Hand-over note, customer visit

The customer builds welding and dispensing equipment and sells it through dealers to small fabrication shops. They need their own floor-mounted six-axis industrial arm, 400 a year, because bought-in arms leave the dealers no margin and no spares business.

What they need:
- 10 kg at the tool, with the load's centre up to 100 mm ahead of the tool face and 80 mm off its axis. Reach is 1,942 mm from the base's turning axis to the wrist centre.
- At least 130°/s on the three main axes and 300°/s at the wrist. At least 300° of turn at the base, and ±120° of wrist bend.
- Repeatability of ±0.1 mm.
- No more than 260 kg, for the dealers' workshop cranes.
- Existing pedestals: a top plate 500 mm square, with four M16 bolts on a 348 mm square. Connectors may overhang at the rear.
- Tool face to ISO 9409-1-50-4-M6.
- The existing cabinet: six 200 V drives for motors rated 6.8 kW in all, and hoses with heavy-duty plugs, sizes 16 B and 10 B.
- IP54, against grinding dust and splashes.
- One side of the arm free of cables, as it sweeps past fixtures.
- Near the elbow, a socket with 12 signal cores and a place to bolt a 2 kg valve block.
- A dealer's fitter must be able to change the harness without taking the links apart, and restore the zeros without measuring equipment.
- If a main axis runs into its end of travel at full speed, that may cost a cheap spare, not a main piece.

Cost aim: €11,000 for the arm, without cabinet.

The customer has mills, lathes, sheet-metal and welding shops, a paint line and an assembly hall. Regional suppliers offer castings, forgings, gears, mouldings, extrusions, printed parts and electronics.

**Design reasoning**

**Where the length goes**

The reach fixes the links first. I put the shoulder axis J2 170 mm ahead of the base axis and 535 mm above the floor. The upper arm is 850 mm long. The forearm line J4 lies 200 mm above the elbow axis J3, and the wrist centre is 900 mm along it: 170 + 850 + √(900² + 200²) = 1,942 mm. The 200 mm lets the J4 drive sit above the J3 drive in one housing. Stretching the arm straight then takes 77.5° of upward elbow travel, and J3 has 92°.

The worst static case is the arm stretched level. With estimated link masses, J2 carries:
- upper arm, 29 kg at 0.43 m: 122 N m
- elbow, 27.5 kg at 0.95 m: 256 N m
- forearm, 14 kg at 1.5 m: 206 N m
- wrist, 3 kg at 1.8 m: 53 N m
- load, 10 kg at 2.0 m: 196 N m
- valve block: 19 N m

That is about 850 N m. J3 carries about 260 N m.

A 3 kW motor gives 9.55 N m × 121 × 0.85 = 980 N m at J2. A 2 kW motor would give 658 N m and fail. A shoulder placed on the base axis would need an upper arm 170 mm longer. The 56 kg from the elbow outward would then add 94 N m, and J2 would have almost nothing left. The forward offset costs only a wider turret.

I also consider leaving the J3 drive at the shoulder, with a parallel rod to the elbow. It takes about 10 kg off the elbow and saves some 85 N m. The chosen motor already covers that, and the rod brings two more bearings and a narrower range. I drop it.

**Iron below, aluminium above**

Base and turret are ductile iron; their weight loads neither J2 nor J3, and iron is stiff. Upper arm, elbow and forearm are A356 aluminium. The bare upper arm is about 15 kg. In iron with the same walls it would gain some 24 kg and load J2 with another 100 N m, which brings it to 950 of 980.

At 400 a year and €11,000, all of these are cored sand castings. Welded links would need jigging and stress relief on every arm, and steel dies are a large outlay for this volume. Sand casting asks for 1.2° of draft on most outside walls, 3 mm of stock on milled faces and main walls of 6 to 13 mm on the links. The covers are cast too, with walls of about 4 mm. Plates are laser cut, and wrist pieces are turned and milled from bar.

The upper arm hangs on one side of turret and elbow. A fork would need a second bearing seat at each joint, while the cycloidal reducers already contain their main bearings. One-sided links also settle the cable question: the outer face stays bare, and the harness passes J2 and J3 in two conduit loops on the other side.

At J2, 15 M8 screws at 69 mm radius and six at 50 mm, with 18 kN each and friction of 0.15, hold 3,600 N m against a peak of 2,940. J3 has 18 M6 screws, which hold 1,140 N m against 980. Under an M8 head the aluminium would see about 260 MPa; a hardened washer brings that to 160.

**A hole through the base axis**

Seven cables must pass J1. A motor on the axis would block them, so J1 has a hollow reducer and its 2 kW motor stands 102 mm to the side. A 24-tooth pinion drives a 78-tooth gear ahead of the 36.75:1 reducer, 119:1 in all. A steel tube of 52 mm bore, with an acetal liner, leads the cables through. Gravity doesn't load J1. With about 150 kg m² of stretched arm, its peak of 1,900 N m reaches 150°/s in 0.2 s.

A 24 mm pin under the turret meets a rubber-clad post at 212 mm radius. They touch at 170.5°, so the range is ±170°.

J2 and J3 have buffers of mild steel, each with two eyes that meet cast lugs. At J2's peak torque an eye bears 2,940 / 0.16 = 18 kN, and it yields at 22. In a crash, about 113 kg m² at 150°/s brings 390 J. I estimate that the eye takes 460 J while it flattens by 14 mm. Gravity adds up to 850 × 0.014 / 0.16 = 74 J on the way, which is already too much, and the motor's own rotor and push add to the blow. The J2 buffer needs larger eyes, so that it alone is renewed and the castings stay. So does J3's: its eye takes 110 J in 7.7 mm, while the moving arm brings 76 J, gravity up to 18 J and the motor's push up to 980 × 0.0077 / 0.11 = 69 J.

**A short wrist**

The load sets J5: 98 N × √(0.23² + 0.08²) m plus the wrist's own weight is 26 N m. A size 20 strain-wave unit with a 200 W motor gives 34. The simplest J6 would have its motor in line behind the flange. That motor is 118 mm long behind its face and too thick to lie beside J5's reducer in the fork. It would push the flange out by about 110 mm, and the load alone would then take all 34 N m of J5. So the J6 motor lies in the forearm beside J5's and drives through a belt, a pair of mitre gears and a size 17 cup set of 50:1. This keeps the flange 130 mm from the wrist centre. J6 needs 8 N m and has 16. In return, J5 turns the J6 gearing a little, which the controller must correct.

J4 uses a hollow size 25 unit of 80:1, rated 63 N m against 26, with a belt from a 400 W motor. Four wrist cables pass its bore in an acetal sleeve. A second bearing in the nose cap supports the neck that carries the forearm.

The motors add up to 2 + 3 + 1 + 0.4 + 0.2 + 0.2 = 6.8 kW. All are bought servos with brakes and multi-turn encoders. J6 turns its motor fastest: 90 rpm × 50 = 4,500 rpm, of 5,000 allowed. The two wrist motors, their plates and the two forearm covers are alike, which helps cost and the dealers' shelves.

**Putting it together and keeping it running**

The J1 reducer goes into the turret from below, and the turret goes on to the base. The J2 drive and the upper arm follow. The elbow is built on a bench with J3 and J4, then forearm, wrist and their belts are added. The harness goes in before the last covers. The holes under the conduit clamps are 46 mm wide and the largest plug is 32 mm, so the cables go in with their plugs on. A 116 mm hatch opens the upper arm, and a junction block behind the elbow's side cover takes the plugs.

A 6 mm gauge pin finds the zeros of J1, J3 and J4, and a 5 mm blade those of J2, J5 and J6. Three cells behind a lid at the rear keep the turn counts.

**Check against the brief**

- Load and reach: met by calculation. Static use is 87 % at J2, 80 % at J3 and 76 % at J5.
- Speed: met, at 150°/s on the main axes and at least 335°/s at the wrist.
- Travel: met, 340° at the base and ±135° of wrist bend.
- Repeatability: to be tested. The J1 gear teeth are each thinned by 0.08 mm, which allows about 0.11 mm of lost motion at the wrist on reversal. That of the reducers has yet to be added.
- Mass: met on estimate. The specification says 208 kg and my sum of the links is 228 kg; the first arm must be weighed.
- Pedestal: met, with a 416 mm foot and the M16 pattern. The connector box overhangs at the rear.
- Tool face, 200 V, 6.8 kW and both plug sizes: met.
- IP54: to be tested. The foam joint under the J3 cover is the seal I trust least; if it leaks, a moulded gasket must replace it.
- Cable-free side, 12-core socket and valve-block pad: met. The block asks 4 N m of J3.
- Harness change and zeros: provided for, to be tried by a fitter. The lower cable grip stands in the base, some 220 mm behind the rear opening, and is the awkward one to reach; if the trial fails, it must move rearward.
- End-of-travel crash: missed at J2 and J3 until their buffers have larger eyes, then to be tested. At J1 the pin meets about 510 J, and its bending isn't worked out yet. The J3 buffer's spigot keeps only 1.7 mm beside its screw holes, and needs a strength sum before release.
- Cost: not costed. Sand castings, laser-cut plates and the shared wrist pieces serve it, but only a priced parts list can show it.

Two limits remain. The elbow folds down only 82°, and less when the upper arm leans far forward, because the forearm would meet the turret. J4 and J6 have no hard stops and rely on the controller. Both points stay open: the customer must say whether the existing cabinet can hold these limits. If not, J4 needs a stop, as an overrun twists its cables.

design.py (build123d, millimetres) builds the pieces and their assembly, and ends with product, the parts list, where each made piece names the folder of its shop programs. Its other words: bodies: what moves as one, the first standing still; joins: how the copies of a body hold; joints: a tree, each at 0 in the pose drawn; couples: gears, screws, belts and cables; cables: drawn only; order: each copy with the way it comes from, and how far; show: about six seconds of the product at work; stands: false if it is held, hung or bolted down; mounted: what a wall, door or bench holds; in_place: wound, tied or threaded where it sits; yearly: how many are made in a year; spec: the ratings, loads, sizes and flows of such a product; drives: what moves each axis; tools: tool points with their payload. Part 1 of 6:

FILE: design.py
"""A six-axis industrial arm for 10 kg at a reach of 1,942 mm."""

import math
from functools import cache
from typing import NamedTuple

from build123d import *


# ------------------------------------------------------------------ frames and patterns

UP, DOWN = (Align.CENTER, Align.CENTER, Align.MIN), (Align.CENTER, Align.CENTER, Align.MAX)
OVER = Rot(180, 0, 0)


def sin(angle):
    return math.sin(math.radians(angle))


def cos(angle):
    return math.cos(math.radians(angle))


def tan(angle):
    return math.tan(math.radians(angle))


def polar(r, angle):
    return r * cos(angle), r * sin(angle)


def ring(d, count, start=0):
    return [polar(d / 2, start + 360 * k / count) for k in range(count)]


def corners(x, y):
    return [(x, y), (-x, y), (-x, -y), (x, -y)]


def level(z, x=0, y=0):
    """A frame that looks up."""
    return Location((x, y, z))


def side(y, x=0, z=0):
    """A frame that looks to the upper arm's side; its x and y are the link's x and z."""
    return Plane((x, y, z), x_dir=(1, 0, 0), z_dir=(0, -1, 0)).location


def ahead(x, y=0, z=0):
    """A frame that looks forward; its x and y are the link's y and z."""
    return Plane((x, y, z), x_dir=(0, 1, 0), z_dir=(1, 0, 0)).location


def spots(frame, points, turn=Rot()):
    return [frame * Pos(*point) * turn for point in points]


# ISO metric coarse: pitch, clearance hole, socket head, its counterbore, its key
PITCH = {3: 0.5, 4: 0.7, 5: 0.8, 6: 1, 8: 1.25, 10: 1.5, 12: 1.75}
CLEAR = {3: 3.4, 4: 4.5, 5: 5.5, 6: 6.6, 8: 9, 10: 11, 12: 13.5}
HEAD = {3: 5.5, 4: 7, 5: 8.5, 6: 10, 8: 13, 10: 16, 12: 18}
SINK = {3: 6, 4: 8, 5: 9.5, 6: 11, 8: 14, 10: 17, 12: 20}
SOCKET = {3: 2.5, 4: 3, 5: 4, 6: 5, 8: 6, 10: 8, 12: 10}


class Screws(NamedTuple):
    """A set of screws. Each place lies on the tapped face and looks out of it; grip is what they clamp."""

    d: int
    length: float
    grip: float
    places: list
    through: float = 0  # the wall's thickness, where the thread runs right through it
    standard: str = "ISO4762"
    washer: tuple = (0, 0, 0)  # bore, outside and thickness; it counts in the grip

    @property
    def seat(self):
        return self.grip - self.washer[2]

    @property
    def sink(self):
        return max(SINK[self.d], self.washer[1] + 0.5)

    @property
    def thread(self):
        return self.through or math.ceil(self.length - self.grip + 1.5 * PITCH[self.d])

    @property
    def drilled(self):
        return self.through or self.thread + math.ceil(2.5 * PITCH[self.d])

    def within(self, frame):
        return self._replace(places=[frame.inverse() * place for place in self.places])


class Dowels(NamedTuple):
    """Pins ISO 2338 that clock a joint. Each place lies on the joint's face and looks out of the piece that holds half of the pin."""

    d: int
    length: float
    places: list

    @property
    def depth(self):
        return self.length / 2 + 0.5

    @property
    def opposite(self):
        return self._replace(places=[place * OVER for place in self.places])

    def within(self, frame):
        return self._replace(places=[frame.inverse() * place for place in self.places])


class Mark(NamedTuple):
    """A zero notch. Its place lies at the round end, and it runs out along the place's x."""

    place: Location
    run: float
    depth: float


# ------------------------------------------------------------------ axes and pose

J2_X, J2_Z = 170, 535  # the shoulder axis, ahead of J1 and above the floor
ARM_L = 850  # J2 to J3
J4_Z, WRIST_X = 200, 900  # J3 up to the J4 line, and along it to the wrist centre
FLANGE_X = 130  # wrist centre to the tool face
LEAN, FOLD = 15, 30

ARM = Location((J2_X, 0, J2_Z), (0, -LEAN, 0))
ELBOW = ARM * Location((0, 0, ARM_L), (0, FOLD, 0))
WRIST = ELBOW * Location((WRIST_X, 0, J4_Z))

DRAFT, STOCK = 1.2, 3  # of the sand castings
COVER_WALL, GASKET_T, GASKET_GAP = 4, 1, 0.8
TOOLING_D = 6.6  # holes that castings are clamped by on the mill
LEAD_IN, FIT = 0.5, 0.04  # chamfer of bores and spigots; play of a pilot on the diameter
WIDE_FIT = 0.12  # play of the neck's and the nose cap's spigots
CLOSE_FIT = 0.01  # play of the pilots that centre the J6 strain wave set
DOWEL_TRAVEL = 1  # the dowels of carriers and output hub enter radial slots, so that they clock the piece and leave the centring to the pilot
BEARING_PRESS, SMALL_PRESS = 0.02, 0.004  # the turning inner rings are tight on their seats, of the thin bearings and of the 698s; outer rings slide in H7 bores
FLOAT = 0.5  # end room of a support bearing's outer ring, as the reducer's own bearing locates the link
FOAM_T, FOAM_GAP = 3, 2  # foam takes up the scatter between a cast cover and its seat
SPACER = {4: 8, 5: 10}  # outside of the rings and bosses that set a foam gasket's squeeze
SPOT_D, SPOT_DEPTH = 11, 1.5  # spot faces under the button heads on cast covers
WASHER = {5: (5.3, 9, 1), 6: (6.4, 11, 1.6), 8: (8.4, 15, 1.6)}  # ISO 7092
MASTER_D, MARK_W = 6, 5  # a gauge pin finds the zeros of J1, J3 and J4, and a gauge blade those of J2, J5 and J6
PLUG_PITCH, PLUG_L, PLUG_THREAD, PLUG_D, SMALL_PLUG_D = 1, 8, 11, 10, 8  # taper plugs DIN 906, which seal in the thread
KEY_PLAY = (0.02, 0.3)  # beside a key, and over it


# ------------------------------------------------------------------ bought drives, all

class Motor(NamedTuple):
    square: float
    pilot: float
    pilot_h: float
    pcd: float
    screw: int
    flange: float
    shaft: float
    shaft_l: float
    key: float
    stator: float  # lengths of the three sections behind the face
    brake: float
    encoder: float
    plug: float


MOTOR_2000 = Motor(130, 110, 6, 145, 8, 12, 22, 45, 8, 130, 45, 35, 24)
MOTOR_3000 = MOTOR_2000._replace(stator=175)
MOTOR_1000 = Motor(80, 70, 3, 90, 5, 8, 19, 35, 6, 115, 35, 28, 16)
MOTOR_400 = Motor(60, 50, 3, 70, 4, 6, 14, 36, 5, 80, 34, 24, 12)
MOTOR_200 = MOTOR_400._replace(shaft=11, shaft_l=24, key=4, stator=60)


class Cycloidal(NamedTuple):
    """Depths count from the carrier's face."""

    carrier: float
    body: float
    flange: float
    pcd: float
    flange_from: float
    flange_to: float
    length: float
    bore: float
    sleeve: float  # the input's diameter
    face_ring: float  # bores of the two O-rings; the first lies inside the carrier's screws
    body_ring: float


RV_100C = Cycloidal(175, 199, 250, 233, 41, 66, 76, 71, 96, 110, 195)
RV_125N = Cycloidal(160, 186, 221, 204, 32, 52, 84, 29, 40, 70, 182)
RV_42N = Cycloidal(118, 133, 159, 146, 28, 46, 65, 21, 30, 40, 129)
RING_CORD, RING_GROOVE = 2.5, (3.4, 2)
SMALL_CORD, SMALL_GROOVE = 1.5, (2, 1.15)  # of the wrist's O-rings


class StrainWave(NamedTuple):
    """A hollow unit; heights count from the seat under its flange."""

    flange: float
    flange_t: float
    pcd: float
    body: float
    depth: float
    out_z: float
    out_d: float
    out_pcd: float
    in_z: float
    in_d: float
    in_pcd: float
    shaft: float
    bore: float


WAVE_25 = StrainWave(115, 9, 102, 90, 27.5, 21, 76, 57, -33.5, 42, 35.5, 35, 29)
WAVE_20 = StrainWave(95, 8, 84, 74, 25.5, 19, 62, 46, -31.5, 34, 27.5, 26, 21)
SPLINE_D, SPLINE_W, SPLINE_PCD, CUP_PD, CUP_L = 60, 6.5, 54, 43.2, 21.4  # strain wave set 17
CUP_BOSS, CUP_BOSS_T, CUP_BORE, CUP_PCD, WAVE_HUB, WAVE_HUB_L = 27.2, 3.5, 10, 19, 18.8, 4.6

# bearings and lip seals: bore, outside, width
BEARING_6816, BEARING_6821, BEARING_6812, BEARING_698, CROSSED_ROLLER = (80, 100, 10), (105, 130, 13), (60, 78, 10), (8, 19, 6), (30, 55, 10)
J1_SEAL, J2_SEAL, J3_SEAL, J4_SEAL, J5_SEAL, J6_SEAL, CROSS_SEAL = (60, 80, 8), (40, 62, 7), (30, 47, 7), (100, 120, 12), (60, 78, 7), (35, 52, 7), (10, 22, 7)
SEAL_PLAY = 0.3  # a seal's bore is this much deeper than the seal


class Circlip(NamedTuple):
    """A shaft circlip DIN 471, and its groove's diameter and width."""

    t: float
    back: float
    gap: float
    lug: tuple  # its height, its width and the hole for the pliers
    groove: tuple
    edge: float  # what is left of the shaft beyond the groove


NECK_CLIP, SHAFT_CLIP = Circlip(4, 9.3, 10, (9.9, 10, 3.5), (101, 4.15), 6), Circlip(0.8, 1.5, 1.8, (3.2, 2.4, 1.2), (7.6, 0.9), 1.1)  # 105 x 4 and 8 x 0.8

BELT_PITCH, BELT_W, BELT_LAND, BELT_BACK = 5, 9, 0.57, 1.17  # HTD 5M
GROOVE_R, GROOVE_DEPTH, GROOVE_FLANK, GROOVE_TIP = 1.56, 2.16, 7, 0.48  # the HTD 5M pulley groove: radius of its floor, depth, angle of a flank, radius at the tip
PULLEY_FACE, PULLEY_HUB_L, PULLEY_RIM = 11, 7, 1
BELT_MID = PULLEY_HUB_L + PULLEY_RIM + PULLEY_FACE / 2  # from a pulley's hub
J4_TEETH, J4_SPAN, J5_TEETH, J5_SPAN, J6_TEETH, J6_SPAN = 32, 100, 30, 185, 20, 285  # each belt runs 1 to 1

# the three trunks of the harness pass J2 and J3 in a split corrugated conduit, size 29: each one's diameter and place in it
TRUNKS = {"power": (13, -6, -2), "signal": (11, 7, -2), "user": (7, 1, 7)}
CONDUIT_D, CONDUIT_BORE = 34.5, 29
# a split flange elbow holds each end of a conduit, and its trumpet lets that bend no tighter than 7.7 diameters of the power trunk
CLAMP_W, CLAMP_T, CLAMP_PITCH, CLAMP_D, CLAMP_BEND, CLAMP_TAIL, TRUMPET = 68, 6, 54, 42, (45, 50), 25, (100, 20)  # the bend: angle, radius; the trumpet: radius, angle
CLAMP_HOLE, CLAMP_SPIGOT, CLAMP_INSERT = 46, (43, 6), 34  # the cored hole under a clamp lets the largest plug, 32 across, through beside the other trunks
CLAMP_CURVE = [Pos(0, CLAMP_BEND[1], CLAMP_T) * Rot(-angle, 0, 0) * Pos(0, -CLAMP_BEND[1]) for angle in (0, CLAMP_BEND[0])]
CLAMP_MOUTH = CLAMP_CURVE[1] * Pos(0, 0, CLAMP_TAIL)

# all that passes J1, in torsion-rated cable: diameter and place in the tube; it coils and twists between two split rubber inserts
BUNDLE = {"power": (13, 0, -12), "signal": (11, -13, -4), "user": (7, -1, 1), "J1 power": (10, -9, 9.5), "J1 encoder": (6, 1, 13), "J2 power": (10, 10.5, 7), "J2 encoder": (6, 12, -4)}
WRIST_BUNDLE = {"J5 power": (6, 4, 4), "J5 encoder": (5, 4, -4), "J6 power": (6, -4, 4), "J6 encoder": (5, -4, -4)}  # all that passes J4
INSERT_D, INSERT_L, INSERT_FLANGE, INSERT_BEAD = 52, 14, (3, 2), 1.5  # the flange: how far it stands out, and its thickness


def clamp_screws(frame, wall):
    return Screws(5, 14, CLAMP_T, spots(frame, corners(CLAMP_PITCH / 2, CLAMP_PITCH / 2)), through=wall)


def motor_screws(frame, motor, length, through=0):
    return Screws(motor.screw, length, motor.flange, spots(frame, ring(motor.pcd, 4, 45), OVER), through)


def untwisted(points, first, last, across_way=(1, 0, 0)):
    """Frames that look along a run of points, each rolled as the one after it; first and last are the ways at its ends."""
    ways = [first, *((b - a).normalized() + (c - b).normalized() for a, b, c in zip(points, points[1:], points[2:])), last]
    planes, across_way = [], Vector(across_way)
    for point, way in zip(points[::-1], (way.normalized() for way in ways[::-1])):
        across_way -= way * across_way.dot(way)
        planes.append(Plane(point, x_dir=across_way, z_dir=way))
    return [plane.location for plane in planes[::-1]]


def strung(start, points, end):
    """Frames that look along a run of points between two frames; the roll from the one to the other is shared out evenly."""
    frames = untwisted([start.position, *map(Vector, points), end.position], Plane(start).z_dir, Plane(end).z_dir, Plane(end).x_dir)
    x, y, _ = Plane(frames[0].inverse() * start).x_dir
    return [frame * Rot(0, 0, math.degrees(math.atan2(y, x)) * (1 - k / (len(frames) - 1))) for k, frame in enumerate(frames)][1:-1]


def clusters(outer, count, step, inner, spread):
    """A carrier's three groups of screws, between its crankshafts."""
    middles = (0, 120, 240)
    return [polar(outer / 2, a + step * (k - (count - 1) / 2)) for a in middles for k in range(count)] + [polar(inner / 2, a + s) for a in middles for s in (-spread, spread)]


# ------------------------------------------------------------------ base

FOOT_W, FOOT_R, FOOT_Z, PAD_H, PAD_W = 416, 52, 30, 8, 82
FOOT_PITCH, FOOT_HOLE, FOOT_SIDE, FOOT_DOWEL = 348, 18, 33, 12  # M16 anchor bolts, with a jacking hole beside each and two dowels in front
ANCHORS = corners(FOOT_PITCH / 2, FOOT_PITCH / 2)
DOWEL_HOLES = [(x - FOOT_SIDE, y) for x, y in ANCHORS if x > 0]
JACK_SCREWS = Screws(10, 0, 0, spots(level(FOOT_Z), [(x, y - math.copysign(FOOT_SIDE, y)) if x > 0 else (x + FOOT_SIDE, y) for x, y in ANCHORS]), FOOT_Z)
BASE_PARTING, BASE_R, BASE_Z, DUCT_Z = 22, 149, 220, 178
BASE_WALL, BASE_DECK, FLOOR_HOLE, FLOOR_D, FLOOR_T = 8, 22, 216, 256, 3
FLOOR_SEAT, FLOOR_Z = FLOOR_D + 4, PAD_H + 2  # milled, so that the gasket is squeezed evenly
REAR_X, REAR_T, REAR_W, REAR_Z = -268, 24, 308, 213  # the flange behind the duct
REAR_WINDOW, REAR_MID = (236, 108), 106
BOX_W, BOX_D = 364, 39
BOX_FLOOR, BOX_RIM, BOX_WINDOW, BOX_WINDOW_Y, PLATE_T = 6, 13, (180, 108), -28, 5
BOX_H, BOX_MID = REAR_Z - BASE_PARTING, (REAR_Z + BASE_PARTING) / 2
REAR = ahead(REAR_X, 0, BOX_MID) * OVER  # looks to the rear
BOX = REAR * Pos(0, 0, GASKET_GAP)
PLATE = BOX * Pos(0, 0, BOX_D + GASKET_GAP)
POWER_SOCKET, SIGNAL_SOCKET = (113, 103, 86), (93, 83, 65)  # heavy-duty housings 16 B and 10 B: length, screw pitch, cut-out
SOCKET_W, SOCKET_T, SOCKET_PITCH, SOCKET_CUT = 43, 4, 32, 35
USER_FLANGE, USER_T, USER_PITCH, USER_D = 26, 3, 19.8, 20
POWER_AT, SIGNAL_AT, USER_AT = (-85, 10), (-20, 10), (35, 10)  # on the plate
BASE_EARTH, BOX_EARTH, EARTH_NOTCH, EARTH_POST = (-129, 10), (-155, -35), (60, 30), 14  # bare seats; a notch in the box's floor lays the base's open
TERMINAL_T, EARTH_WASHER = 1, (5.3, 10, 0.6)
LID_AT, LID_SIZE, LID_WINDOW, LID_T = (121, -10), (92, 100), (68, 72), 2  # over the cells
BOARD_W, BOARD_H, BOARD_T, BOARD_POST = 84, 110, 1.6, 6
BOARD_HOLES, BOARD_PLUG = corners(BOARD_W / 2 - 5, BOARD_H / 2 - 5), (-30, 40)
CELL_X, CELL_ROWS, CELL_PEGS, CELL_PEG_D = -22, (-32, -10, 12), [(2.75, 6), (49.23, -6)], 2.64  # three AA holders
BOARD = BOX * Pos(118, 0, BOX_FLOOR + BOARD_POST)
EYES = spots(level(REAR_Z), [(REAR_X + 10, y) for y in (-100, 100)])
STOP_R, STOP_PAD, STOP_BOSS_R, STOP_RUBBER, STOP_H = 212, 20, 27, 46, 42  # the J1 stop stands on the duct
STOP_PIN, STOP_SOCKET, STOP_FLOOR, STOP_RIB, RUBBER_GRIP = 24, 30, 18, 14, 0.4  # its post stands in a socket, which a rib ties to both sides of the duct
STOP = level(DUCT_Z + STOP_PAD, -STOP_R)
HARNESS_T, HARNESS_W, HARNESS_FOOT, HARNESS_Z, HARNESS_H = 4, 70, 32, 55, 92  # the bracket for the harness stands on the floor plate
FLOOR, HARNESS = level(FLOOR_Z) * OVER, level(FLOOR_Z) * Rot(0, 0, -35) * Pos(-14, -66)
COIL_SPOTS = [(300, 84, 52), (340, 102, 57), (35, 110, 64), (95, 116, 51), (130, 107, 55), (165, 75, 85), (200, 18, 145), (0, 0, 200)]  # angle, radius and height of the harness's slack turn in the drum
DUCT_INSERT, *COIL = untwisted([(HARNESS * Pos(HARNESS_T, 0, HARNESS_Z)).position, *(Vector(*polar(r, angle), z) for angle, r, z in COIL_SPOTS)], Plane(HARNESS).x_dir, Vector(0, 0, 1))
GUARD_H, GUARD_WALL, GUARD_FOOT, GUARD_BORE = 61, 6, 8, 220
GUARD_R = BASE_R - (BASE_Z - BASE_PARTING) * tan(DRAFT) - 1  # a small step marks its seam with the drum


def on_drum(angle, z, lean=DRAFT):
    """A frame on the drum's wall that looks out; its y is up."""
    return Rot(0, 0, angle) * ahead(BASE_R - (z - BASE_PARTING) * tan(DRAFT), 0, z) * Rot(-lean, 0, 0)


ZERO_PLATE, ZERO_PLATE_SIZE, ZERO_PLATE_T, ZERO_NOTCH = on_drum(0, 219), (32, 42), 3, 3  # faces the J1 pointer
MASTER_AT, MASTER_BOSS = (166, 152), 20  # the J1 gauge pin drops through the turret's disc into a post on the base: radius and angle
J1_MASTER, J1_MASTER_DEPTH = level(BASE_Z, *polar(*MASTER_AT)), 15

PILOT_DEPTH = 4  # a carrier sits this deep in its link
J1_Z = BASE_Z - PILOT_DEPTH
J1_UNIT = level(J1_Z) * OVER
SUMP_D, SUMP_DEPTH, SUMP_HOLE, SUMP_HOLE_R, DRAIN_ANGLE, DRAIN_Z = 102, 2, 6, 47, 100, 208  # grease goes in or out under the reducer, inside its O-ring
SUMP_Z = J1_Z - SUMP_DEPTH
DRAIN_MOUTH, DRAIN_RECESS, SUMP_OUTLET = on_drum(DRAIN_ANGLE, DRAIN_Z, 0), (13, 10), level(SUMP_Z, *polar(SUMP_HOLE_R, DRAIN_ANGLE))
J1_DRAIN = DRAIN_MOUTH * Pos(0, 0, -DRAIN_RECESS[1] - 1)
J1_DRAIN_L = round(math.hypot(J1_DRAIN.position.X, J1_DRAIN.position.Y) - SUMP_HOLE_R)
J1_DOWEL = Dowels(10, 20, [level(J1_Z) * Rot(0, 0, 20) * Pos(71) * OVER])
J1_CARRIER_SCREWS = Screws(12, 35, 16, spots(J1_UNIT, ring(142, 9)))
GUARD_SCREWS = Screws(6, 20, GUARD_FOOT, spots(level(BASE_Z), ring(250, 4, 45)))
DECK_SCREWS = Screws(8, 10, 0, spots(level(BASE_Z), ring(196, 3, 60)), BASE_DECK, "ISO4026")  # plug the holes that the casting is clamped by
FLOOR_SCREWS = Screws(5, 10, FLOOR_T + GASKET_GAP, spots(level(FLOOR_Z), ring(238, 6), OVER), standard="ISO7380")
HARNESS_SCREWS = Screws(4, 8, FLOOR_T + GASKET_GAP, spots(HARNESS, [(22, -22), (22, 22)], OVER), HARNESS_T, "ISO7380")
BOX_SCREWS = Screws(5, 16, BOX_FLOOR + GASKET_GAP, spots(REAR, [*corners(136, 74), (0, -74), (0, 74)]))
PLATE_SCREWS = Screws(4, 12, PLATE_T + GASKET_GAP, spots(BOX * Pos(0, 0, BOX_D), [(x, y * (BOX_H / 2 - 8)) for x in (-172, -57, 57, 172) for y in (-1, 1)]))
PLATE_FACE = PLATE * Pos(0, 0, PLATE_T)
SOCKETS, LID = PLATE_FACE * Pos(0, 0, GASKET_GAP), PLATE_FACE * Pos(*LID_AT)
LID_SCREWS = Screws(4, 8, LID_T + GASKET_GAP, spots(LID, corners(40, 44)), PLATE_T, "ISO7380")
SOCKET_SCREWS = Screws(4, 10, SOCKET_T + GASKET_GAP, [place for at, size in ((POWER_AT, POWER_SOCKET), (SIGNAL_AT, SIGNAL_SOCKET)) for place in spots(PLATE_FACE * Pos(*at), corners(SOCKET_PITCH / 2, size[1] / 2))], PLATE_T)
BASE_USER_SCREWS = Screws(3, 8, USER_T + GASKET_GAP, spots(PLATE_FACE * Pos(*USER_AT), corners(USER_PITCH / 2, USER_PITCH / 2)), PLATE_T)
EARTH_SCREWS = Screws(5, 8, EARTH_WASHER[2] + TERMINAL_T, [REAR * Pos(*BASE_EARTH) * Rot(0, 0, -90), BOX * Pos(*BOX_EARTH, BOX_FLOOR + BOARD_POST) * Rot(0, 0, -90)])
BASE_EARTH_SCREW, BOX_EARTH_SCREW = (EARTH_SCREWS._replace(places=[place]) for place in EARTH_SCREWS.places)
ZERO_PLATE_SCREWS = Screws(4, 10, ZERO_PLATE_T, spots(ZERO_PLATE, [(0, -13), (0, -4)]), standard="ISO7380")
BOARD_SCREWS = Screws(3, 8, BOARD_T, spots(BOARD, BOARD_HOLES))
STOP_SCREW = Screws(8, 80, STOP_SOCKET + STOP_H - 8.5, [STOP * Pos(0, 0, -STOP_SOCKET)], STOP_FLOOR)
EYE_BOLTS = Screws(8, 13, 0, EYES)

# ------------------------------------------------------------------ turret

DISC_R, DISC_Z, DISC_T, STEP_R, STEP_Z, LEDGE_R = 206, 282, 20, 150, 342, 30
CHEEK_Y = -72  # the face of turret and elbow toward the upper arm
TOWER_R, TOWER_Z, TOWER_Y, DECK_Z = 150, 296, 180, 361
FRONT_SLOPE, REAR_SLOPE, CROWN = 65, 11, (-8, 604, 52)
TOP_SLOPE = math.degrees(math.atan2(J2_Z - CROWN[1], J2_X - CROWN[0]) + math.asin((TOWER_R - CROWN[2]) / math.hypot(J2_X - CROWN[0], J2_Z - CROWN[1])))
SEAM_SLOPE, SEAM_Y, COVER_Y, COVER_Z = 24, 172, 304, 347
SEAM = Plane((0, SEAM_Y, DECK_Z), x_dir=(1, 0, 0), z_dir=(0, cos(SEAM_SLOPE), sin(SEAM_SLOPE)))
# right round the seam a soft seal lies between a land on turret and hood and a flange in the cover, whose wall stands over it as a lip
SEAM_LAND, SEAM_SEAL_T, SEAM_ROOM = 12, 10, 7.5
HOOD_LINE = [(-150, 407), (0, 485), (0, 560), (160, 710), (-150, 710)]  # what the hood takes of the tower
TURRET_WALL, DISC_RIM, DISC_POCKET, SEAT_R, LUG = 7, 6, 12, 129, (22, 11, 56)
FEED_RIB = 26  # under the disc, it joins the J1 reducer's seat to the dog's lug, where the iron comes in
DISC_HOLES = spots(level(DISC_Z + DISC_T + 3), [polar(187, angle) for angle in (90, 140, 165)])
DRAINS, DRAIN_L = spots(level(DISC_Z + DISC_POCKET), [(170, 52), (-85, 150)], OVER), 14  # filter plugs drain the hollow, outside the guard ring
DOG_L, DOG_W, DOG_H, DOG_PIN_L = 64, 56, 26, 48
DOG_SPIGOT, DOG_ROOT = (28, 8), 2  # the spigot takes the blow off the screws; a full-speed crash bends the pin, which is then renewed
DOG = level(DISC_Z, STOP_R) * OVER
POINTER_T, POINTER_W, POINTER_REACH, POINTER_TAIL, POINTER_DROP = 3, 12, 28, 11, 24
POINTER = DOG * Pos(0, 0, DOG_H + DOG_PIN_L)
DISC_MASTER, DISC_MASTER_L = level(DISC_Z, *polar(*MASTER_AT)) * OVER, DISC_T + 4

# the J1 gear stage
MODULE, GEAR_TEETH, PINION_TEETH, PINION_ANGLE, BACKLASH = 2, 78, 24, 80, 0.08
PINION_AT = polar(MODULE * (GEAR_TEETH + PINION_TEETH) / 2, PINION_ANGLE)
GEAR_Z, GEAR_W, GEAR_BORE, GEAR_SPIGOT, SLEEVE_FLANGE = 303, 16, 68, 74, 120
CHAMBER_D, CHAMBER_Z, HOUSING_R, HOUSING_Z = 170, 323, 93, 347
CEILING_Z = CHAMBER_Z + BEARING_6816[2] + 2
PINION_Z, PINION_W, PINION_HUB, POCKET_D, POCKET_Z, MOTOR_PAD = 302, 18, 40, 58, 298, (134, 18)
TUBE_D, TUBE_BORE, TUBE_Z, TUBE_COLLAR, TUBE_PRESS = J1_SEAL[0], INSERT_D, 200, 65, 0.08
TUBE_TOP = HOUSING_Z + 3
TUBE_LIP, LINER_BORE, LINER_PROUD = (50, 6), 44, 6  # a plastic liner stands on a lip in the tube, and out of its mouth
WASHER_D, WASHER_T = 28, 5  # the end washer is thick and hard, as it bridges the pinion's bore
J1_MOTOR = level(DECK_Z, *PINION_AT) * OVER * Rot(0, 0, 90)
J1_ROTOR = J1_MOTOR * Rot(0, 0, 90 - PINION_ANGLE)
GEAR = level(GEAR_Z) * Rot(0, 0, PINION_ANGLE + 180 / GEAR_TEETH)
PINION = level(PINION_Z, *PINION_AT) * Rot(0, 0, PINION_ANGLE + 180)
J1_CASE_SCREWS = Screws(10, 40, RV_100C.flange_to - RV_100C.flange_from, spots(level(DISC_Z), ring(RV_100C.pcd, 16, PINION_ANGLE + 11.25)[1:-1], OVER), 22)
GEAR_SCREWS = Screws(5, 20, GEAR_W - 5.5, spots(GEAR, ring(104, 6)), 10)
J1_MOTOR_SCREWS = motor_screws(J1_MOTOR, MOTOR_2000, 22)
PINION_SCREW = Screws(8, 22, WASHER_T + 1, [J1_ROTOR * Pos(0, 0, MOTOR_2000.shaft_l)])
DOG_SCREWS = Screws(10, 25, DOG_H - 13.5, spots(DOG, corners(21, 17)))  # their holes stay blind under the turret's floor
POINTER_SCREWS = Screws(4, 10, POINTER_T, spots(POINTER, ring(12, 2)), standard="ISO7380")

ARM_Y = -90  # the upper arm's inner face
CARRIER_Y = ARM_Y - PILOT_DEPTH
J2_UNIT = side(CARRIER_Y, J2_X, J2_Z)
J2_SEAT_Y, J2_END_Y, J2_MOTOR_Y = CARRIER_Y + RV_125N.flange_to, CARRIER_Y + RV_125N.length + 4, 14
J2_RECESS, J2_RING_R, J2_RING_Y, J2_BARREL_R, RIB_ANGLES = 226, 121, -14, 101, (-118, -85, -25, 75)
J2_MOTOR = side(J2_MOTOR_Y, J2_X, J2_Z) * Rot(0, 0, -90)
J2_CASE_SCREWS = Screws(10, 35, RV_125N.flange_to - RV_125N.flange_from, spots(side(J2_SEAT_Y, J2_X, J2_Z), ring(RV_125N.pcd, 16, 11.25)))
J2_MOTOR_SCREWS = motor_screws(J2_MOTOR, MOTOR_3000, 22)
J2_INPUT_SCREW = Screws(8, 55, 40, [J2_MOTOR * Pos(0, 0, MOTOR_3000.shaft_l)])


class Stop(NamedTuple):
    """A buffer of mild steel that is spigoted and screwed to the upper arm. Just past each end of the range one of its two eyes meets a cast lug.
    The eye bears the drive's peak torque; a crash flattens it and spares castings and reducer, and the buffer is then renewed."""

    angle: float  # where the buffer stands about its hub
    r: float
    eye: float
    hole: float
    spread: float  # from the spigot to the middle of each eye
    spigot: float
    face: tuple  # where a lug's face begins and ends
    heel: tuple  # the round that a lug's back ends in: outward, sideways, radius
    collar: float  # the radius of the ring round the reducer, which the lugs grow from


# J2: an eye yields at 22 kN and takes 460 J in 14 mm, at 41 kN; the stretched arm brings 386 J. J3: 11 kN, and 110 J in 7.7 mm, at 17 kN, for 76 J
J2_STOP, J3_STOP = Stop(90, 160, 48, 30, 47, 40, (96, 170), (150, 105, 12), 126), Stop(-104, 110, 32, 22, 32, 26, (68, 115), (84, 76, 12), 90)
LUG_H, LUG_DRAFT, LUG_BACKING, COLLAR_H = 15, 2, 18, 10
BUFFER_T, BUFFER_NECK, BUFFER_SPIGOT, BUFFER_SEAT, BUFFER_BOSS = 16, 3.2, 18, 1.5, (10, 40)  # the boss inside the arm: its wall and depth
BUFFER_WEB = (10, 120)  # ties the J2 buffer's boss to both walls of the arm, which then bear a crash at about 75 MPa
# from the upright arm and the square elbow, forward and down: the turret's disc ends J2; the side cover's overhang ends J3 upward, and the turret's boss downward
J2_RANGE, J3_RANGE, OVERRUN, J2_CRUSH = (-90, 144), (-92, 82), 0.5, 5
J2_HUB, J3_HUB = side(CHEEK_Y, J2_X, J2_Z), side(CHEEK_Y)
J2_ENDS = [(J2_STOP.angle - end - way * OVERRUN, -way) for end, way in zip(J2_RANGE, (-1, 1))]  # where a buffer touches, and the side that its lug lies on
J3_ENDS = [(J3_STOP.angle + end + way * OVERRUN, way) for end, way in zip(J3_RANGE, (-1, 1))]
STRIKERS = {stop: side(ARM_Y - BUFFER_SEAT, 0, z) * Rot(0, 0, stop.angle) * OVER * Pos(stop.r) for stop, z in ((J2_STOP, 0), (J3_STOP, ARM_L))}
BUFFER_SCREWS = Screws(6, 40, 28, spots(level(-BUFFER_SPIGOT - FLOAT), ring(16, 2)))
STRIKER_SCREWS = BUFFER_SCREWS._replace(places=[frame * place for frame in STRIKERS.values() for place in BUFFER_SCREWS.places])
J2_ZERO, J3_ZERO, J3_EAR = 240, (108, 122), (10, 10)  # where the J2 notches face each other; radius and angle of the J3 pin holes; the arm's ear round its hole
J2_MARK = Mark(J2_HUB * Rot(0, 0, J2_ZERO) * Pos(J2_RECESS / 2 - MARK_W, 0, COLLAR_H), 20, 3)

J1_PLUG = Rot(0, 0, 170) * ahead(STEP_R, 0, 316)  # the port over the J1 reducer
J1_PORT_L, PORT_BOSS = STEP_R - CHAMBER_D / 2 + 1, 20
J2_PLUG = side(J2_MOTOR_Y, J2_X, J2_Z + 80) * OVER
CHEEK_PLUG = side(CHEEK_Y - LUG_H, 175, 382)  # closes a port into the turret's hollow


def on_wall(circle, angle, along, y, draft=DRAFT):
    """A frame on a drafted wall that is stretched round the circle (x, z, r) and looks out at the angle."""
    x, z, r = circle
    out, run = Vector(cos(angle), 0, sin(angle)), Vector(-sin(angle), 0, cos(angle))
    lean = Vector(0, math.copysign(tan(draft), y), 0)
    return Plane(Vector(x, y, z) + out * (r - abs(y) * tan(draft)) + run * along, x_dir=run, z_dir=out + lean).location


BOSS = (J2_X, J2_Z, TOWER_R)
COVER_WALLS = [(BOSS, 77, 0, 54), (BOSS, FRONT_SLOPE - 90, -2, 144), (BOSS, FRONT_SLOPE - 90, -82, 176), (CROWN, 180 - REAR_SLOPE, 205, 172)]
# pads in the cover slide on to the turret's four lugs; both are milled, without draft, this far inside the wall
COVER_SEAT, SEAT_STOCK, SEAT_RUN, COVER_PAD = 16, 2, 9, (14, 15)
COVER_SCREWS = Screws(5, 25, COVER_SEAT - SPOT_DEPTH, [on_wall(*wall) * Pos(0, 0, -COVER_SEAT) for wall in COVER_WALLS], LUG[1], "ISO7380")
COVER_SEATS = [place * Rot(-DRAFT, 0, 0) for place in COVER_SCREWS.places]
HOOD_SPOTS = [on_wall(CROWN, 180 - REAR_SLOPE, 158, y) for y in (-30, 90)] + [on_wall(BOSS, 90 + TOP_SLOPE, 40, y) for y in (-48, -2)]
HOOD_SCREWS = Screws(5, 12, COVER_WALL + FOAM_GAP - SPOT_DEPTH, [place * Pos(0, 0, -COVER_WALL - FOAM_GAP) for place in HOOD_SPOTS], LUG[1], "ISO7380")
HOOD_CLAMP = on_wall(BOSS, 90 + TOP_SLOPE, 116, -30) * Rot(0, 0, 180)
HOOD_CLAMP_SCREWS = clamp_screws(HOOD_CLAMP, 8)

# ------------------------------------------------------------------ upper arm: z runs from J2 to J3

ARM_R, ARM_TIP_R, ARM_BELLY, ARM_DRAFT, ARM_EDGE = 125, 90, (430, 117, 3000), 3, 8  # the belly: where, half its width, its radius
ARM_FACE = [(-135, -135), (0, -168), (130, -193), (250, -190), (480, -176), (720, -161), (850, -146), (950, -134)]  # z, y of the outer face
ARM_CROWN, ARM_BEVEL = 7, 20  # the bevel along both sides begins this far behind the strip, and fades out at the shoulder
ARM_WALL, ARM_FACE_WALL, ARM_ROOM = 8, 13, (35, 815)
J2_CUP, J2_CUP_Y, J2_CUP_FLARE = [(0, 0, 84), (0, 52, 40)], -118, 25
J3_CUP, J3_CUP_Y, J3_CUP_FLARE = [(0, ARM_L - 46, 38), (0, ARM_L, 60)], -112, 15
STRIP_W, STRIP_T, STRIP_Z, STRIP_Y, STRIP_SLOPE = 96, 2, 130, -188, 3.1
STRIP = Location((0, STRIP_Y, STRIP_Z), (90 - STRIP_SLOPE, 0, 0))
STRIP_ENDS, STRIP_END_R = (-4, 630), 90
ARM_WINDOW, ARM_WINDOWS = (64, 140), (200, 490)  # the core's prints leave them; the strip closes them for good
HATCH_D, HATCH_T, HATCH_HOLE, HATCH_Z, HATCH_SEAT, HATCH_RIM = 150, 3, 116, 470, 1.5, 13  # on the inner face, to the harness and the earth stud
HATCH = side(ARM_Y - HATCH_SEAT, 0, HATCH_Z) * OVER
HATCH_SCREWS = Screws(4, 10, HATCH_T + GASKET_GAP, spots(HATCH, ring(134, 6)), standard="ISO7380")
J2_CARRIER_SCREWS = Screws(8, 30, CARRIER_Y - J2_CUP_Y - 7, spots(side(CARRIER_Y), clusters(138, 5, 16.5, 100, 22)), washer=WASHER[8])
J3_CARRIER_SCREWS = Screws(6, 22, CARRIER_Y - J3_CUP_Y - 5, spots(side(CARRIER_Y, 0, ARM_L), clusters(96, 4, 18.5, 61, 18)), washer=WASHER[6])
J2_DOWEL, J3_DOWEL = Dowels(10, 20, [side(CARRIER_Y) * Rot(0, 0, 60) * Pos(69)]), Dowels(8, 16, [side(CARRIER_Y, 0, ARM_L) * Rot(0, 0, 60) * Pos(48)])
ARM_MARK = Mark(side(ARM_Y) * Rot(0, 0, J2_ZERO) * OVER * Pos(J2_RECESS / 2), 16, 3)
ARM_MASTER = side(ARM_Y, 0, ARM_L) * Pos(*polar(*J3_ZERO)) * OVER
ARM_EARTH_SCREW, ARM_POST = EARTH_SCREWS._replace(places=[side(-150, 32, HATCH_Z) * OVER * Rot(0, 0, 180)]), 18  # on a post that faces the hatch
HUB_PLUGS = [side(J2_CUP_Y), side(J3_CUP_Y, 0, ARM_L)]
ARM_CLAMPS = [side(ARM_Y, x, z) * Rot(0, 0, heading + 90) * OVER for x, z, heading in ((-20, 330, 150), (20, 620, 145))]
ARM_CLAMP_SCREWS = clamp_screws(ARM_CLAMPS[0], ARM_WALL)._replace(places=[place for clamp in ARM_CLAMPS for place in clamp_screws(clamp, ARM_WALL).places])

# ------------------------------------------------------------------ elbow: x runs along the forearm

TAIL_X, TAIL_R, TAIL_ROUND, TAIL_CROWN, NOSE_X, NOSE_R = -108, 117, 42, 9, 385, 98
TAIL_FACE = TAIL_X - 3
CHEEK_ROUND, CHEEK_BLEND, SIDE_BLEND = 12, 12, 8  # cheek and side boss flow into the barrel
CAP_L, CAP_BEVEL = 27, 15
ELBOW_WALL, NOSE_FLANGE, NOSE_BORE, CAP_SPIGOT = 6, 18, 160, 10
CHEEK = [(0, 0, 94), (75, 5, 58), (170, 160, 15), (-94, 160, 15), (-95, 96, 15)]
CHEEK_FAR_Y, J3_RIM_Y, J3_SPIGOT = 22, 30, 18
J3_COVER, J3_COVER_Y, J3_COVER_DRAFT = [(0, 0, 88), (75, 5, 55), (122, 64, 20)], 205, 1.5
SIDE_Y, SIDE_TAIL, SIDE_FRONT, SIDE_TOP = -108, -113, 272, (292, 286)
SIDE_UNDER = [(SIDE_TAIL, 100), (63, 147), (SIDE_FRONT, 158)]
SIDE_FACE = [(90, -169), (150, -175), (210, -166), (260, -145), (300, -119)]  # z, y of the side cover's face
SIDE_DRAFT, SIDE_LAND, SIDE_FLANGE, SIDE_ROUNDS = 4, 21, 10, (50, 14, 20)
SIDE_COVER = side(SIDE_Y - FOAM_GAP)
SIDE_SCREWS = Screws(5, 25, 16, spots(side(SIDE_Y), [(-80, 263), (-86, 138), (218, 263), (232, 190)]), SIDE_FLANGE)

J3_UNIT = side(CARRIER_Y)
J3_SEAT_Y, J3_END_Y, J3_MOTOR_Y, J3_RECESS, J3_BOSS_R = CARRIER_Y + RV_42N.flange_to, CARRIER_Y + RV_42N.length + 4, -5, 162, 89
J3_MOTOR = side(J3_MOTOR_Y)
J3_CASE_SCREWS = Screws(6, 30, RV_42N.flange_to - RV_42N.flange_from, spots(side(J3_SEAT_Y), ring(RV_42N.pcd, 16, 11.25)))
J3_MOTOR_SCREWS = motor_screws(J3_MOTOR, MOTOR_1000, 18)
J3_INPUT_SCREW = Screws(6, 45, 33, [J3_MOTOR * Pos(0, 0, MOTOR_1000.shaft_l)])
J3_PLUG = side(J3_MOTOR_Y, 0, 53) * OVER
J3_MASTER, J3_MASTER_DEPTH = J3_HUB * Pos(*polar(*J3_ZERO), LUG_H), 12
J3_COVER_SPOTS = [on_wall(J3_COVER[0], angle, 0, J3_RIM_Y + 9, J3_COVER_DRAFT) for angle in (140, 210, 285)]
J3_COVER_SCREWS = Screws(5, 12, COVER_WALL + FOAM_GAP, [place * Pos(0, 0, -COVER_WALL - FOAM_GAP) for place in J3_COVER_SPOTS], 7, "ISO7380")
J3_CLAMP = on_wall((0, 0, J3_COVER[0][2] + 3), 250, 0, 152, J3_COVER_DRAFT) * Rot(0, 0, 180)
J3_CLAMP_SCREWS = clamp_screws(J3_CLAMP, 13)

# the J4 drive
J4_SEAT_X, BULKHEAD_T, J4_BELT_X, J4_MOTOR_ANGLE, BRACKET_T = 280, 18, 217, 166, 12
J4_UNIT = ahead(J4_SEAT_X, 0, J4_Z)
J4_MOTOR_AT = polar(J4_SPAN, J4_MOTOR_ANGLE)
J4_MOTOR = ahead(J4_BELT_X - BELT_MID - BRACKET_T - 1, J4_MOTOR_AT[0], J4_Z + J4_MOTOR_AT[1])
J4_ROTOR, J4_INPUT = J4_MOTOR * Rot(0, 0, J4_MOTOR_ANGLE), J4_UNIT * Rot(0, 0, J4_MOTOR_ANGLE)
BRACKET_W, BRACKET_EAR_W, BRACKET_EAR_END, BRACKET_SLOT = 68, 20, 7, 5
FOOT_L, FOOT_H, FOOT_EDGES, FOOT_HOLE_AT = 26, 18, (-13, 5.5), (-8, 11)  # the bracket slides on two feet, toward and away from the J4 line
FEET = [side(SIDE_Y, J4_MOTOR.position.X - FOOT_L / 2, z) * Rot(0, 0, turn) for z, turn in ((272, 0), (174.5, 180))]
J4_FLANGE_SCREWS = Screws(4, 18, WAVE_25.flange_t, spots(J4_UNIT, ring(WAVE_25.pcd, 12)))
J4_MOTOR_SCREWS = motor_screws(J4_MOTOR, MOTOR_400, 16, BRACKET_T)
FOOT_SCREWS = Screws(4, 20, 12, [place for foot in FEET for place in spots(foot, ring(13, 2))], SIDE_FLANGE)
BRACKET_SCREWS = Screws(5, 25, BRACKET_T + WASHER[5][2], [ahead(J4_MOTOR.position.X, *tuple((foot * Pos(0, *FOOT_HOLE_AT)).position)[1:]) for foot in FEET], FOOT_L, washer=WASHER[5])
J4_PULLEY = J4_INPUT * Pos(0, 0, WAVE_25.in_z) * OVER
J4_PULLEY_L = J4_SEAT_X + WAVE_25.in_z - J4_BELT_X + PULLEY_FACE / 2 + 1
J4_PULLEY_SCREWS = Screws(3, 40, J4_PULLEY_L, spots(J4_PULLEY, ring(WAVE_25.in_pcd, 6)))
NECK = J4_UNIT * Pos(0, 0, WAVE_25.out_z)
NECK_D, NECK_END_X, NECK_BORE, NECK_WEB, NECK_HOLE, OUT_PILOT = J4_SEAL[0] - 1, 490, 74, 11, 38, 2.5
NECK_L, NECK_IN_WRIST = NECK_END_X - NECK.position.X, Pos(-WRIST_X, 0, -J4_Z) * NECK
J4_OUTPUT_SCREWS = Screws(4, 16, NECK_WEB, spots(NECK, ring(WAVE_25.out_pcd, 12)))
SLEEVE_D, SLEEVE_BORE, SLEEVE_L, SLEEVE_COLLAR = 27, 23, 104, (44, 4)
MOUTH, MOUTH_D, MOUTH_L, MOUTH_ROUND, MOUTH_GRIP, MOUTH_PRESS = NECK * Pos(0, 0, -SLEEVE_L), 42, 9, 8, 8, 0.08
CLIP_D, CLIP_W, CLIP_T, CLIP_LINER, CLIP_REACH, CLIP_LEGS, CLIP_POST = 14, 12, 0.8, 1.5, 14, 1.8, 16  # a P-clip on the far wall grips the wrist's cables behind their plugs
CLIP, CLIP_AXIS, CLIP_SQUEEZE = side(84, 45, 230) * Rot(0, 0, 180), CLIP_D / 2 + CLIP_LINER + CLIP_T, 0.75
CLIP_SCREW = Screws(5, 12, CLIP_LEGS + WASHER[5][2], [CLIP * Pos(CLIP_REACH)], washer=WASHER[5])
SLACK_R, SLACK_PITCH = 50, 32
CAP = ahead(NOSE_X, 0, J4_Z)
CAP_SCREWS = Screws(5, 25, 15, spots(CAP, ring(174, 8, 22.5)))
TAB_W, TAB_H, TAB_L, TAB_ROUND, TAB_R = 13, 17, 40, 3, 69  # the J4 zero pointer
TAB_SUNK, TAB_PLAY = 2, 0.2  # a pocket in the cap clocks it, and J4 is mastered once its screw is tight
TAB = CAP * Rot(0, 0, -3) * Pos(-TAB_R, 0, CAP_L - TAB_SUNK)
TAB_SCREW = Screws(5, 30, 20, [TAB])
TAB_MASTER = Location((-TAB_W / 2, 0, TAB_L - 7), (0, -90, 0))
NECK_MASTER, NECK_MASTER_DEPTH = NECK.inverse() * TAB * TAB_MASTER * Pos(0, 0, NECK_D / 2 - TAB_R - TAB_W / 2), 8

# the harness junction stands behind the side opening and looks forward, so that its plugs are seen and reached
JUNCTION_T, JUNCTION_FOOT, JUNCTION_W, JUNCTION_L, JUNCTION_BLOCK, JUNCTION_PLUG_L = 3, 24, 96, 172, (156, 92, 22), 40
JUNCTION = side(SIDE_Y, -80, J4_Z)
JUNCTION_SEAT = ahead(JUNCTION.position.X + JUNCTION_T, SIDE_Y + JUNCTION_L - JUNCTION_BLOCK[0] / 2 - 3, J4_Z)
JUNCTION_PLUGS = {"J3 power": (16, -67, -26), "J3 encoder": (16, -41, -26), "user": (20, -12, -26), "signal": (28, 22, -26), "power": (32, 60, -26), "J4 power": (16, -38, 34), "J4 encoder": (16, -38, 7),
                  "J5 encoder": (16, 30, 7), "J5 power": (16, 30, 34), "J6 encoder": (16, -4, 7), "J6 power": (16, -4, 34), "user out": (20, 64, 34)}  # diameter and place
JUNCTION_PLATE_SCREWS = Screws(4, 12, JUNCTION_T, spots(JUNCTION, [(-18, -35), (-18, 35)]), SIDE_FLANGE)
JUNCTION_SCREWS = Screws(4, 10, JUNCTION_T, spots(JUNCTION_SEAT, corners(55, 35), OVER))

LOAD_PAD, LOAD_PAD_SIZE = side(TAIL_R - 1, 60, J4_Z) * OVER, (236, 48)
ELBOW_USER = LOAD_PAD * Pos(-92)
PAD_SCREWS = Screws(6, 8, 0, spots(LOAD_PAD * Pos(35), corners(67.5, 12)), 17, "ISO7380")
TAIL_HOLES = [(-50, 50), (50, 50), (0, -70)]  # the casting is clamped by them, through the bulkhead

TAIL_SCREWS = Screws(6, 6, 0, spots(ahead(TAIL_FACE, 0, J4_Z), TAIL_HOLES, OVER), ELBOW_WALL + 1, "ISO7380")  # close them, with their heads drawn up on the milled tail
ELBOW_USER_SCREWS = Screws(3, 8, USER_T + GASKET_GAP, spots(ELBOW_USER, corners(USER_PITCH / 2, USER_PITCH / 2)), ELBOW_WALL + 4)

# ------------------------------------------------------------------ forearm and wrist, about the wrist centre

FORE, FORE_Y, FORK_Y, FORK_X = [(-370, 0, 68), (0, 0, 64)], 66, 42, -130
FORE_COVER_Y, FORE_COVER_DRAFT, FORE_COVER_CROWN, FORE_COVER_EDGE = 99, 22, 230, 5
FORE_WALL, FORE_SIDE, FORE_REAR, FORE_WEB, FORE_WINDOW = 6, 10, 14, 10, (-384, -148, 68)
FORK_WINDOW, FORK_PLATE, FORK_PLATE_T, CHEEK_POCKET = (62, 98), (78, 124), 3, (64, 84, -96, 18)
J5_LUG = (-71, 8, 12)  # on the far cheek; the wrist body meets it 3 degrees past each end of J5: place, radius, height
FORE_SEAT_X = NECK_END_X - WRIST_X
NECK_SCREW_R, NECK_SEATS, FORE_INSERT_D = 43, (99.5, 2), 58  # the screws' seats are back-faced through the insert's bore: diameter and stock
NECK_SCREWS = Screws(6, 30, FORE_REAR + WASHER[6][2], spots(ahead(FORE_SEAT_X), [polar(NECK_SCREW_R, a + s) for a in (90, 270) for s in (-36, -12, 12, 36)]), washer=WASHER[6])
NECK_DOWEL = Dowels(5, 12, [ahead(FORE_SEAT_X, NECK_SCREW_R)])
FORE_INSERT = ahead(FORE_SEAT_X + FORE_REAR)
FORK_PLATE_SCREWS = Screws(4, 12, FORK_PLATE_T + FOAM_GAP, spots(ahead(FORK_X), corners(22, 55.5)), FORE_WEB, "ISO7380")
FORE_COVER_HOLES = [(-421, 0), (-228, 42), (-228, -42), (-51, 42), (-51, -42), (47, 0)]
FORE_COVER = side(-FORE_Y - FOAM_GAP)
FORE_COVER_SCREWS = Screws(4, 20, 13, [turn * place for turn in (Rot(), OVER) for place in spots(side(-FORE_Y), FORE_COVER_HOLES)])

# the wrist's drives
MOTOR_PLATE, MOTOR_PLATE_T, MOTOR_SLOT = (70, 100), 4, 4
J5_MOTOR, J6_MOTOR = side(-FORE_Y, -J5_SPAN) * Rot(0, 0, 180), OVER * side(-FORE_Y, -J6_SPAN) * Rot(0, 0, 180)
J5_MOTOR_SCREWS, J6_MOTOR_SCREWS = (motor_screws(frame, MOTOR_200, 10, MOTOR_PLATE_T) for frame in (J5_MOTOR, J6_MOTOR))
J5_PLATE_SCREWS, J6_PLATE_SCREWS = (Screws(4, 12, MOTOR_PLATE_T, spots(frame, corners(22, 42)), FORE_SIDE + 1) for frame in (J5_MOTOR, J6_MOTOR))
PULLEY_Y = FORE_Y + MOTOR_200.pilot_h + 1
J5_SEAT_Y = 1 - FORK_Y  # on a boss
J5_UNIT = side(J5_SEAT_Y) * OVER
J5_FLANGE_SCREWS = Screws(3, 25, 18, spots(J5_UNIT, ring(WAVE_20.pcd, 12, 15), OVER), WAVE_20.flange_t)
J5_PULLEY = J5_UNIT * Pos(0, 0, WAVE_20.in_z) * OVER
J5_PULLEY_BORE, J5_PULLEY_L = 18, PULLEY_Y + BELT_MID + PULLEY_FACE / 2 + J5_SEAT_Y + WAVE_20.in_z
J5_PULLEY_SCREWS = Screws(3, 16, 12, spots(J5_PULLEY, ring(WAVE_20.in_pcd, 6)))
J5_FACE_Y = J5_SEAT_Y + WAVE_20.out_z
J5_BEARING_Y = 53
J5_SEAL_Y, FAR_BORE = J5_BEARING_Y - FLOAT - J5_SEAL[2] - SEAL_PLAY, WAVE_20.body + 1  # the boring head reaches both cheeks from one side
HUB_R, HUB_Y, BLOCK_X, BLOCK_H, BLOCK_ROUND = 36, 37, (49.5, 63), 80, 6
GEAR_ROOM, GEAR_ROOM_Y, SNOUT_D, INPUT_RECESS = 36, -18, 34, (66, 51.5)
TRUNNION = side(HUB_Y) * OVER
TRUNNION_L, TRUNNION_SPIGOT, TRUNNION_LIP = 29, 10, 66
WRIST_SCREWS = Screws(4, 70, 65, spots(side(J5_FACE_Y), ring(WAVE_20.out_pcd, 8, 22.5)[1:-1], OVER))
MITRE_MODULE, MITRE_TEETH, MITRE_FACE, MITRE_BACK, MITRE_HUB, SHIM = 1.5, 20, 6, 26, 22, (8, 14, 1)
SHAFT_D, SHAFT_COLLAR, MITRE_TOE = BEARING_698[0], CROSS_SEAL[0], 12.2
KEY_W, KEY_L, KEY_SEAT = 2, 10, 1.2  # DIN 6885 A, pressed with 38 MPa at J6's peak; each hub on the two J6 shafts has a key, a set screw on the key, and a circlip
KEY_TOP, SHAFT_END = SHAFT_D / 2 - KEY_SEAT + KEY_W, SHAFT_CLIP.groove[1] + SHAFT_CLIP.edge
CROSS_SHAFT, NOSE_SHAFT = OVER * side(0), ahead(0)  # both start from the wrist centre
NOSE_INPUT = NOSE_SHAFT * Rot(0, 0, 180 / MITRE_TEETH)
MITRE_SET, MITRE_PLAY = 22.5, 0.16
FIRST_BEARING = MITRE_BACK + SHIM[2]
CROSS_SEAL_Y = HUB_Y + TRUNNION_L - CROSS_SEAL[2] - SEAL_PLAY
CROSS_BEARING, NOSE_BEARING = CROSS_SEAL_Y - BEARING_698[2] - 1, 46
PULLEY_L = PULLEY_HUB_L + 2 * PULLEY_RIM + PULLEY_FACE
SPLINE_X = BLOCK_X[1] - 3  # the set lies back in the nose's spigot, which leaves room for the clamp ring's rim
J6_UNIT = ahead(SPLINE_X + SPLINE_W)
INPUT_COVER_T, NOSE_D, NOSE_PLATE_T, ROLLER_X, CUP_ROOM = 5, 72, 8, 93, 46
SEAL_CAP_T, SEAL_CAP_D, SEAL_CAP_L, SEAL_CAP_GAP = 3, 58, 11.5, 0.2  # the gap lets the cap clamp the bearing's outer ring
SEAL_CAP = ahead(ROLLER_X + CROSSED_ROLLER[2])
TOOL_FLANGE_T, TOOL_SPIGOT, HUB_SPIGOT, CLAMP_RING_D = 14, (63, 6.5), 12, 38
HUB_START, NIP = ROLLER_X + CROSSED_ROLLER[2] / 2, 0.2  # hub and clamp ring stay this far apart inside the bearing, so that their screws clamp its inner ring
TOOL_FLANGE = ahead(FLANGE_X - TOOL_FLANGE_T)
TOOL_PCD, TOOL_THREAD, TOOL_RECESS, TOOL_DOWEL = 50, 6, (31.5, 6.5), 6  # ISO 9409-1-50-4-M6
CUP_END_X = SPLINE_X + SPLINE_W + CUP_L
CLAMP_RING = ahead(CUP_END_X)
SPLINE_SCREWS = Screws(3, 18, INPUT_COVER_T + SPLINE_W, spots(J6_UNIT, ring(SPLINE_PCD, 12), OVER))
CUP_SCREWS = Screws(5, 20, HUB_START - CUP_END_X + CUP_BOSS_T, spots(ahead(HUB_START), ring(CUP_PCD, 6, 30), OVER))
NOSE_SCREWS = Screws(4, 16, NOSE_PLATE_T, spots(ahead(BLOCK_X[1]), corners(30, 33)))
SEAL_CAP_SCREWS = Screws(3, 8, SEAL_CAP_T + SEAL_CAP_GAP, spots(SEAL_CAP * Pos(0, 0, -SEAL_CAP_GAP), ring(64.5, 6, 30)))
TOOL_FLANGE_SCREWS = Screws(4, 10, 3.4, spots(TOOL_FLANGE, ring(21, 6)))
FLANGE_DOWELS = Dowels(3, 10, [TOOL_FLANGE * Rot(0, 0, angle) * Pos(13.5) for angle in (90, 210)])  # they carry the torque, and the flange goes on one way only
TRUNNION_RING, NOSE_RING, CAP_RING = 33.6, INPUT_RECESS[0], CROSSED_ROLLER[1]  # bores of the O-rings that close the wrist
GEAR_PLUG, CUP_PLUG = ahead(-HUB_R) * OVER, level(-NOSE_D / 2, 85) * OVER  # grease ports of the mitre gears and of the strain wave set
FORK_MARK = Mark(side(FORE_Y, FORE[1][2] - 1) * OVER, 5, FORE_Y - FORK_Y + 0.5)  # J5 is at zero when it faces the nose's notch
NOSE_MARK = Mark(level(BLOCK_X[1], HUB_Y + 1) * OVER, 4, NOSE_PLATE_T + 0.3)
RIM_MARK = Mark(Pos(NOSE_D / 2) * OVER, 4, TOOL_FLANGE_T - TOOL_SPIGOT[1])  # J6 is at zero when those of the flange and of the seal cap are in line


# ------------------------------------------------------------------ features

def bore(places, d, depth, lead=0):
    """A round hole from each place down; lead chamfers its mouth."""
    with Locations(*places):
        Cylinder(d / 2, depth, align=DOWN, mode=Mode.SUBTRACT)
        if lead:
            Cone(d / 2, d / 2 + lead, lead, align=DOWN, mode=Mode.SUBTRACT)


def boss(places, d, height, mode=Mode.ADD):
    with Locations(*places):
        Cylinder(d / 2, height, align=UP, mode=mode)


def lifted(places, height):
    return [place * Pos(0, 0, height) for place in places]


def tap(screws, proud=0):
    """The tapped holes of a set of screws; proud is what stands above their places."""
    run_out = 1 if screws.through else 0
    bore(lifted(screws.places, proud), screws.d, screws.thread + proud + run_out)
    if not screws.through:
        bore(screws.places, screws.d - PITCH[screws.d], screws.drilled)


def drill(screws, sunk=0):
    """The clearance holes of a set of screws, with counterbores that reach so far above the heads' seats."""
    bore(lifted(screws.places, screws.seat + 0.5), CLEAR[screws.d], screws.seat + 1)
    if sunk:
        bore(lifted(screws.places, screws.seat + sunk), screws.sink, sunk)


def pierce(screws, spaced=False):
    """A gasket's holes, for the screws' shanks or for their spacers."""
    bore(lifted(screws.places, FOAM_T + 1), SPACER[screws.d] if spaced else CLEAR[screws.d], FOAM_T + 2)


def ream(places, d, depth, proud=0):
    """Blind reamed holes; the drill goes a little deeper."""
    bore(lifted(places, proud), d, depth + proud)
    bore(places, d - 0.2, depth + 1)


def dowel_holes(dowels):
    ream(dowels.places, dowels.d, dowels.depth)


def dowel_slot(dowels):
    """The outline of the slot that a dowel's free half enters; it runs along the place's x."""
    with BuildSketch() as slot:
        SlotCenterToCenter(DOWEL_TRAVEL, dowels.d + FIT)
    return slot.face()


def dowel_slots(dowels, through=0):
    for place in dowels.opposite.places:
        add(drawn(dowel_slot(dowels), place, -(through or dowels.depth), 0), mode=Mode.SUBTRACT)


def spot_face(screws):
    """Clearance holes through a cast wall, with a flat seat for each head."""
    drill(screws)
    bore(lifted(screws.places, screws.seat + SPOT_DEPTH + 1), SPOT_D, SPOT_DEPTH + 1)


def port(places, length, d=PLUG_D):
    """A grease plug's thread, and the drilled passage behind it."""
    bore(lifted(places, 0.5), d, PLUG_THREAD + 0.5)
    bore(places, d - PLUG_PITCH, length)


def drill_point(place, d, depth):
    with Locations(place * Pos(0, 0, -depth)):
        Cone(0, d / 2, 0.31 * d, align=DOWN, mode=Mode.SUBTRACT)


def notch(mark):
    with BuildSketch(mark.place) as slot:
        with Locations((mark.run / 2, 0)):
            SlotCenterToCenter(mark.run, MARK_W)
    extrude(slot.sketch, amount=-mark.depth, mode=Mode.SUBTRACT)


def band(circles, inset=0):
    """The outline stretched round circles (x, y, r), which are listed anticlockwise."""
    rounds = [(Vector(x, y), r - inset) for x, y, r in circles]
    pairs = list(zip(rounds, rounds[1:] + rounds[:1]))
    ways = [math.degrees(math.atan2((b - a).Y, (b - a).X) - math.acos((p - q) / (b - a).length)) for (a, p), (b, q) in pairs]
    edges = []
    for k, ((a, p), (b, q)) in enumerate(pairs):
        start, end = ways[k - 1], ways[k - 1] + (ways[k] - ways[k - 1]) % 360
        edges.append(Edge.make_three_point_arc(*(a + Vector(polar(p, angle)) for angle in (start, (start + end) / 2, end))))
        edges.append(Edge.make_line(a + Vector(polar(p, end)), b + Vector(polar(q, end))))
    return Face(Wire(edges))
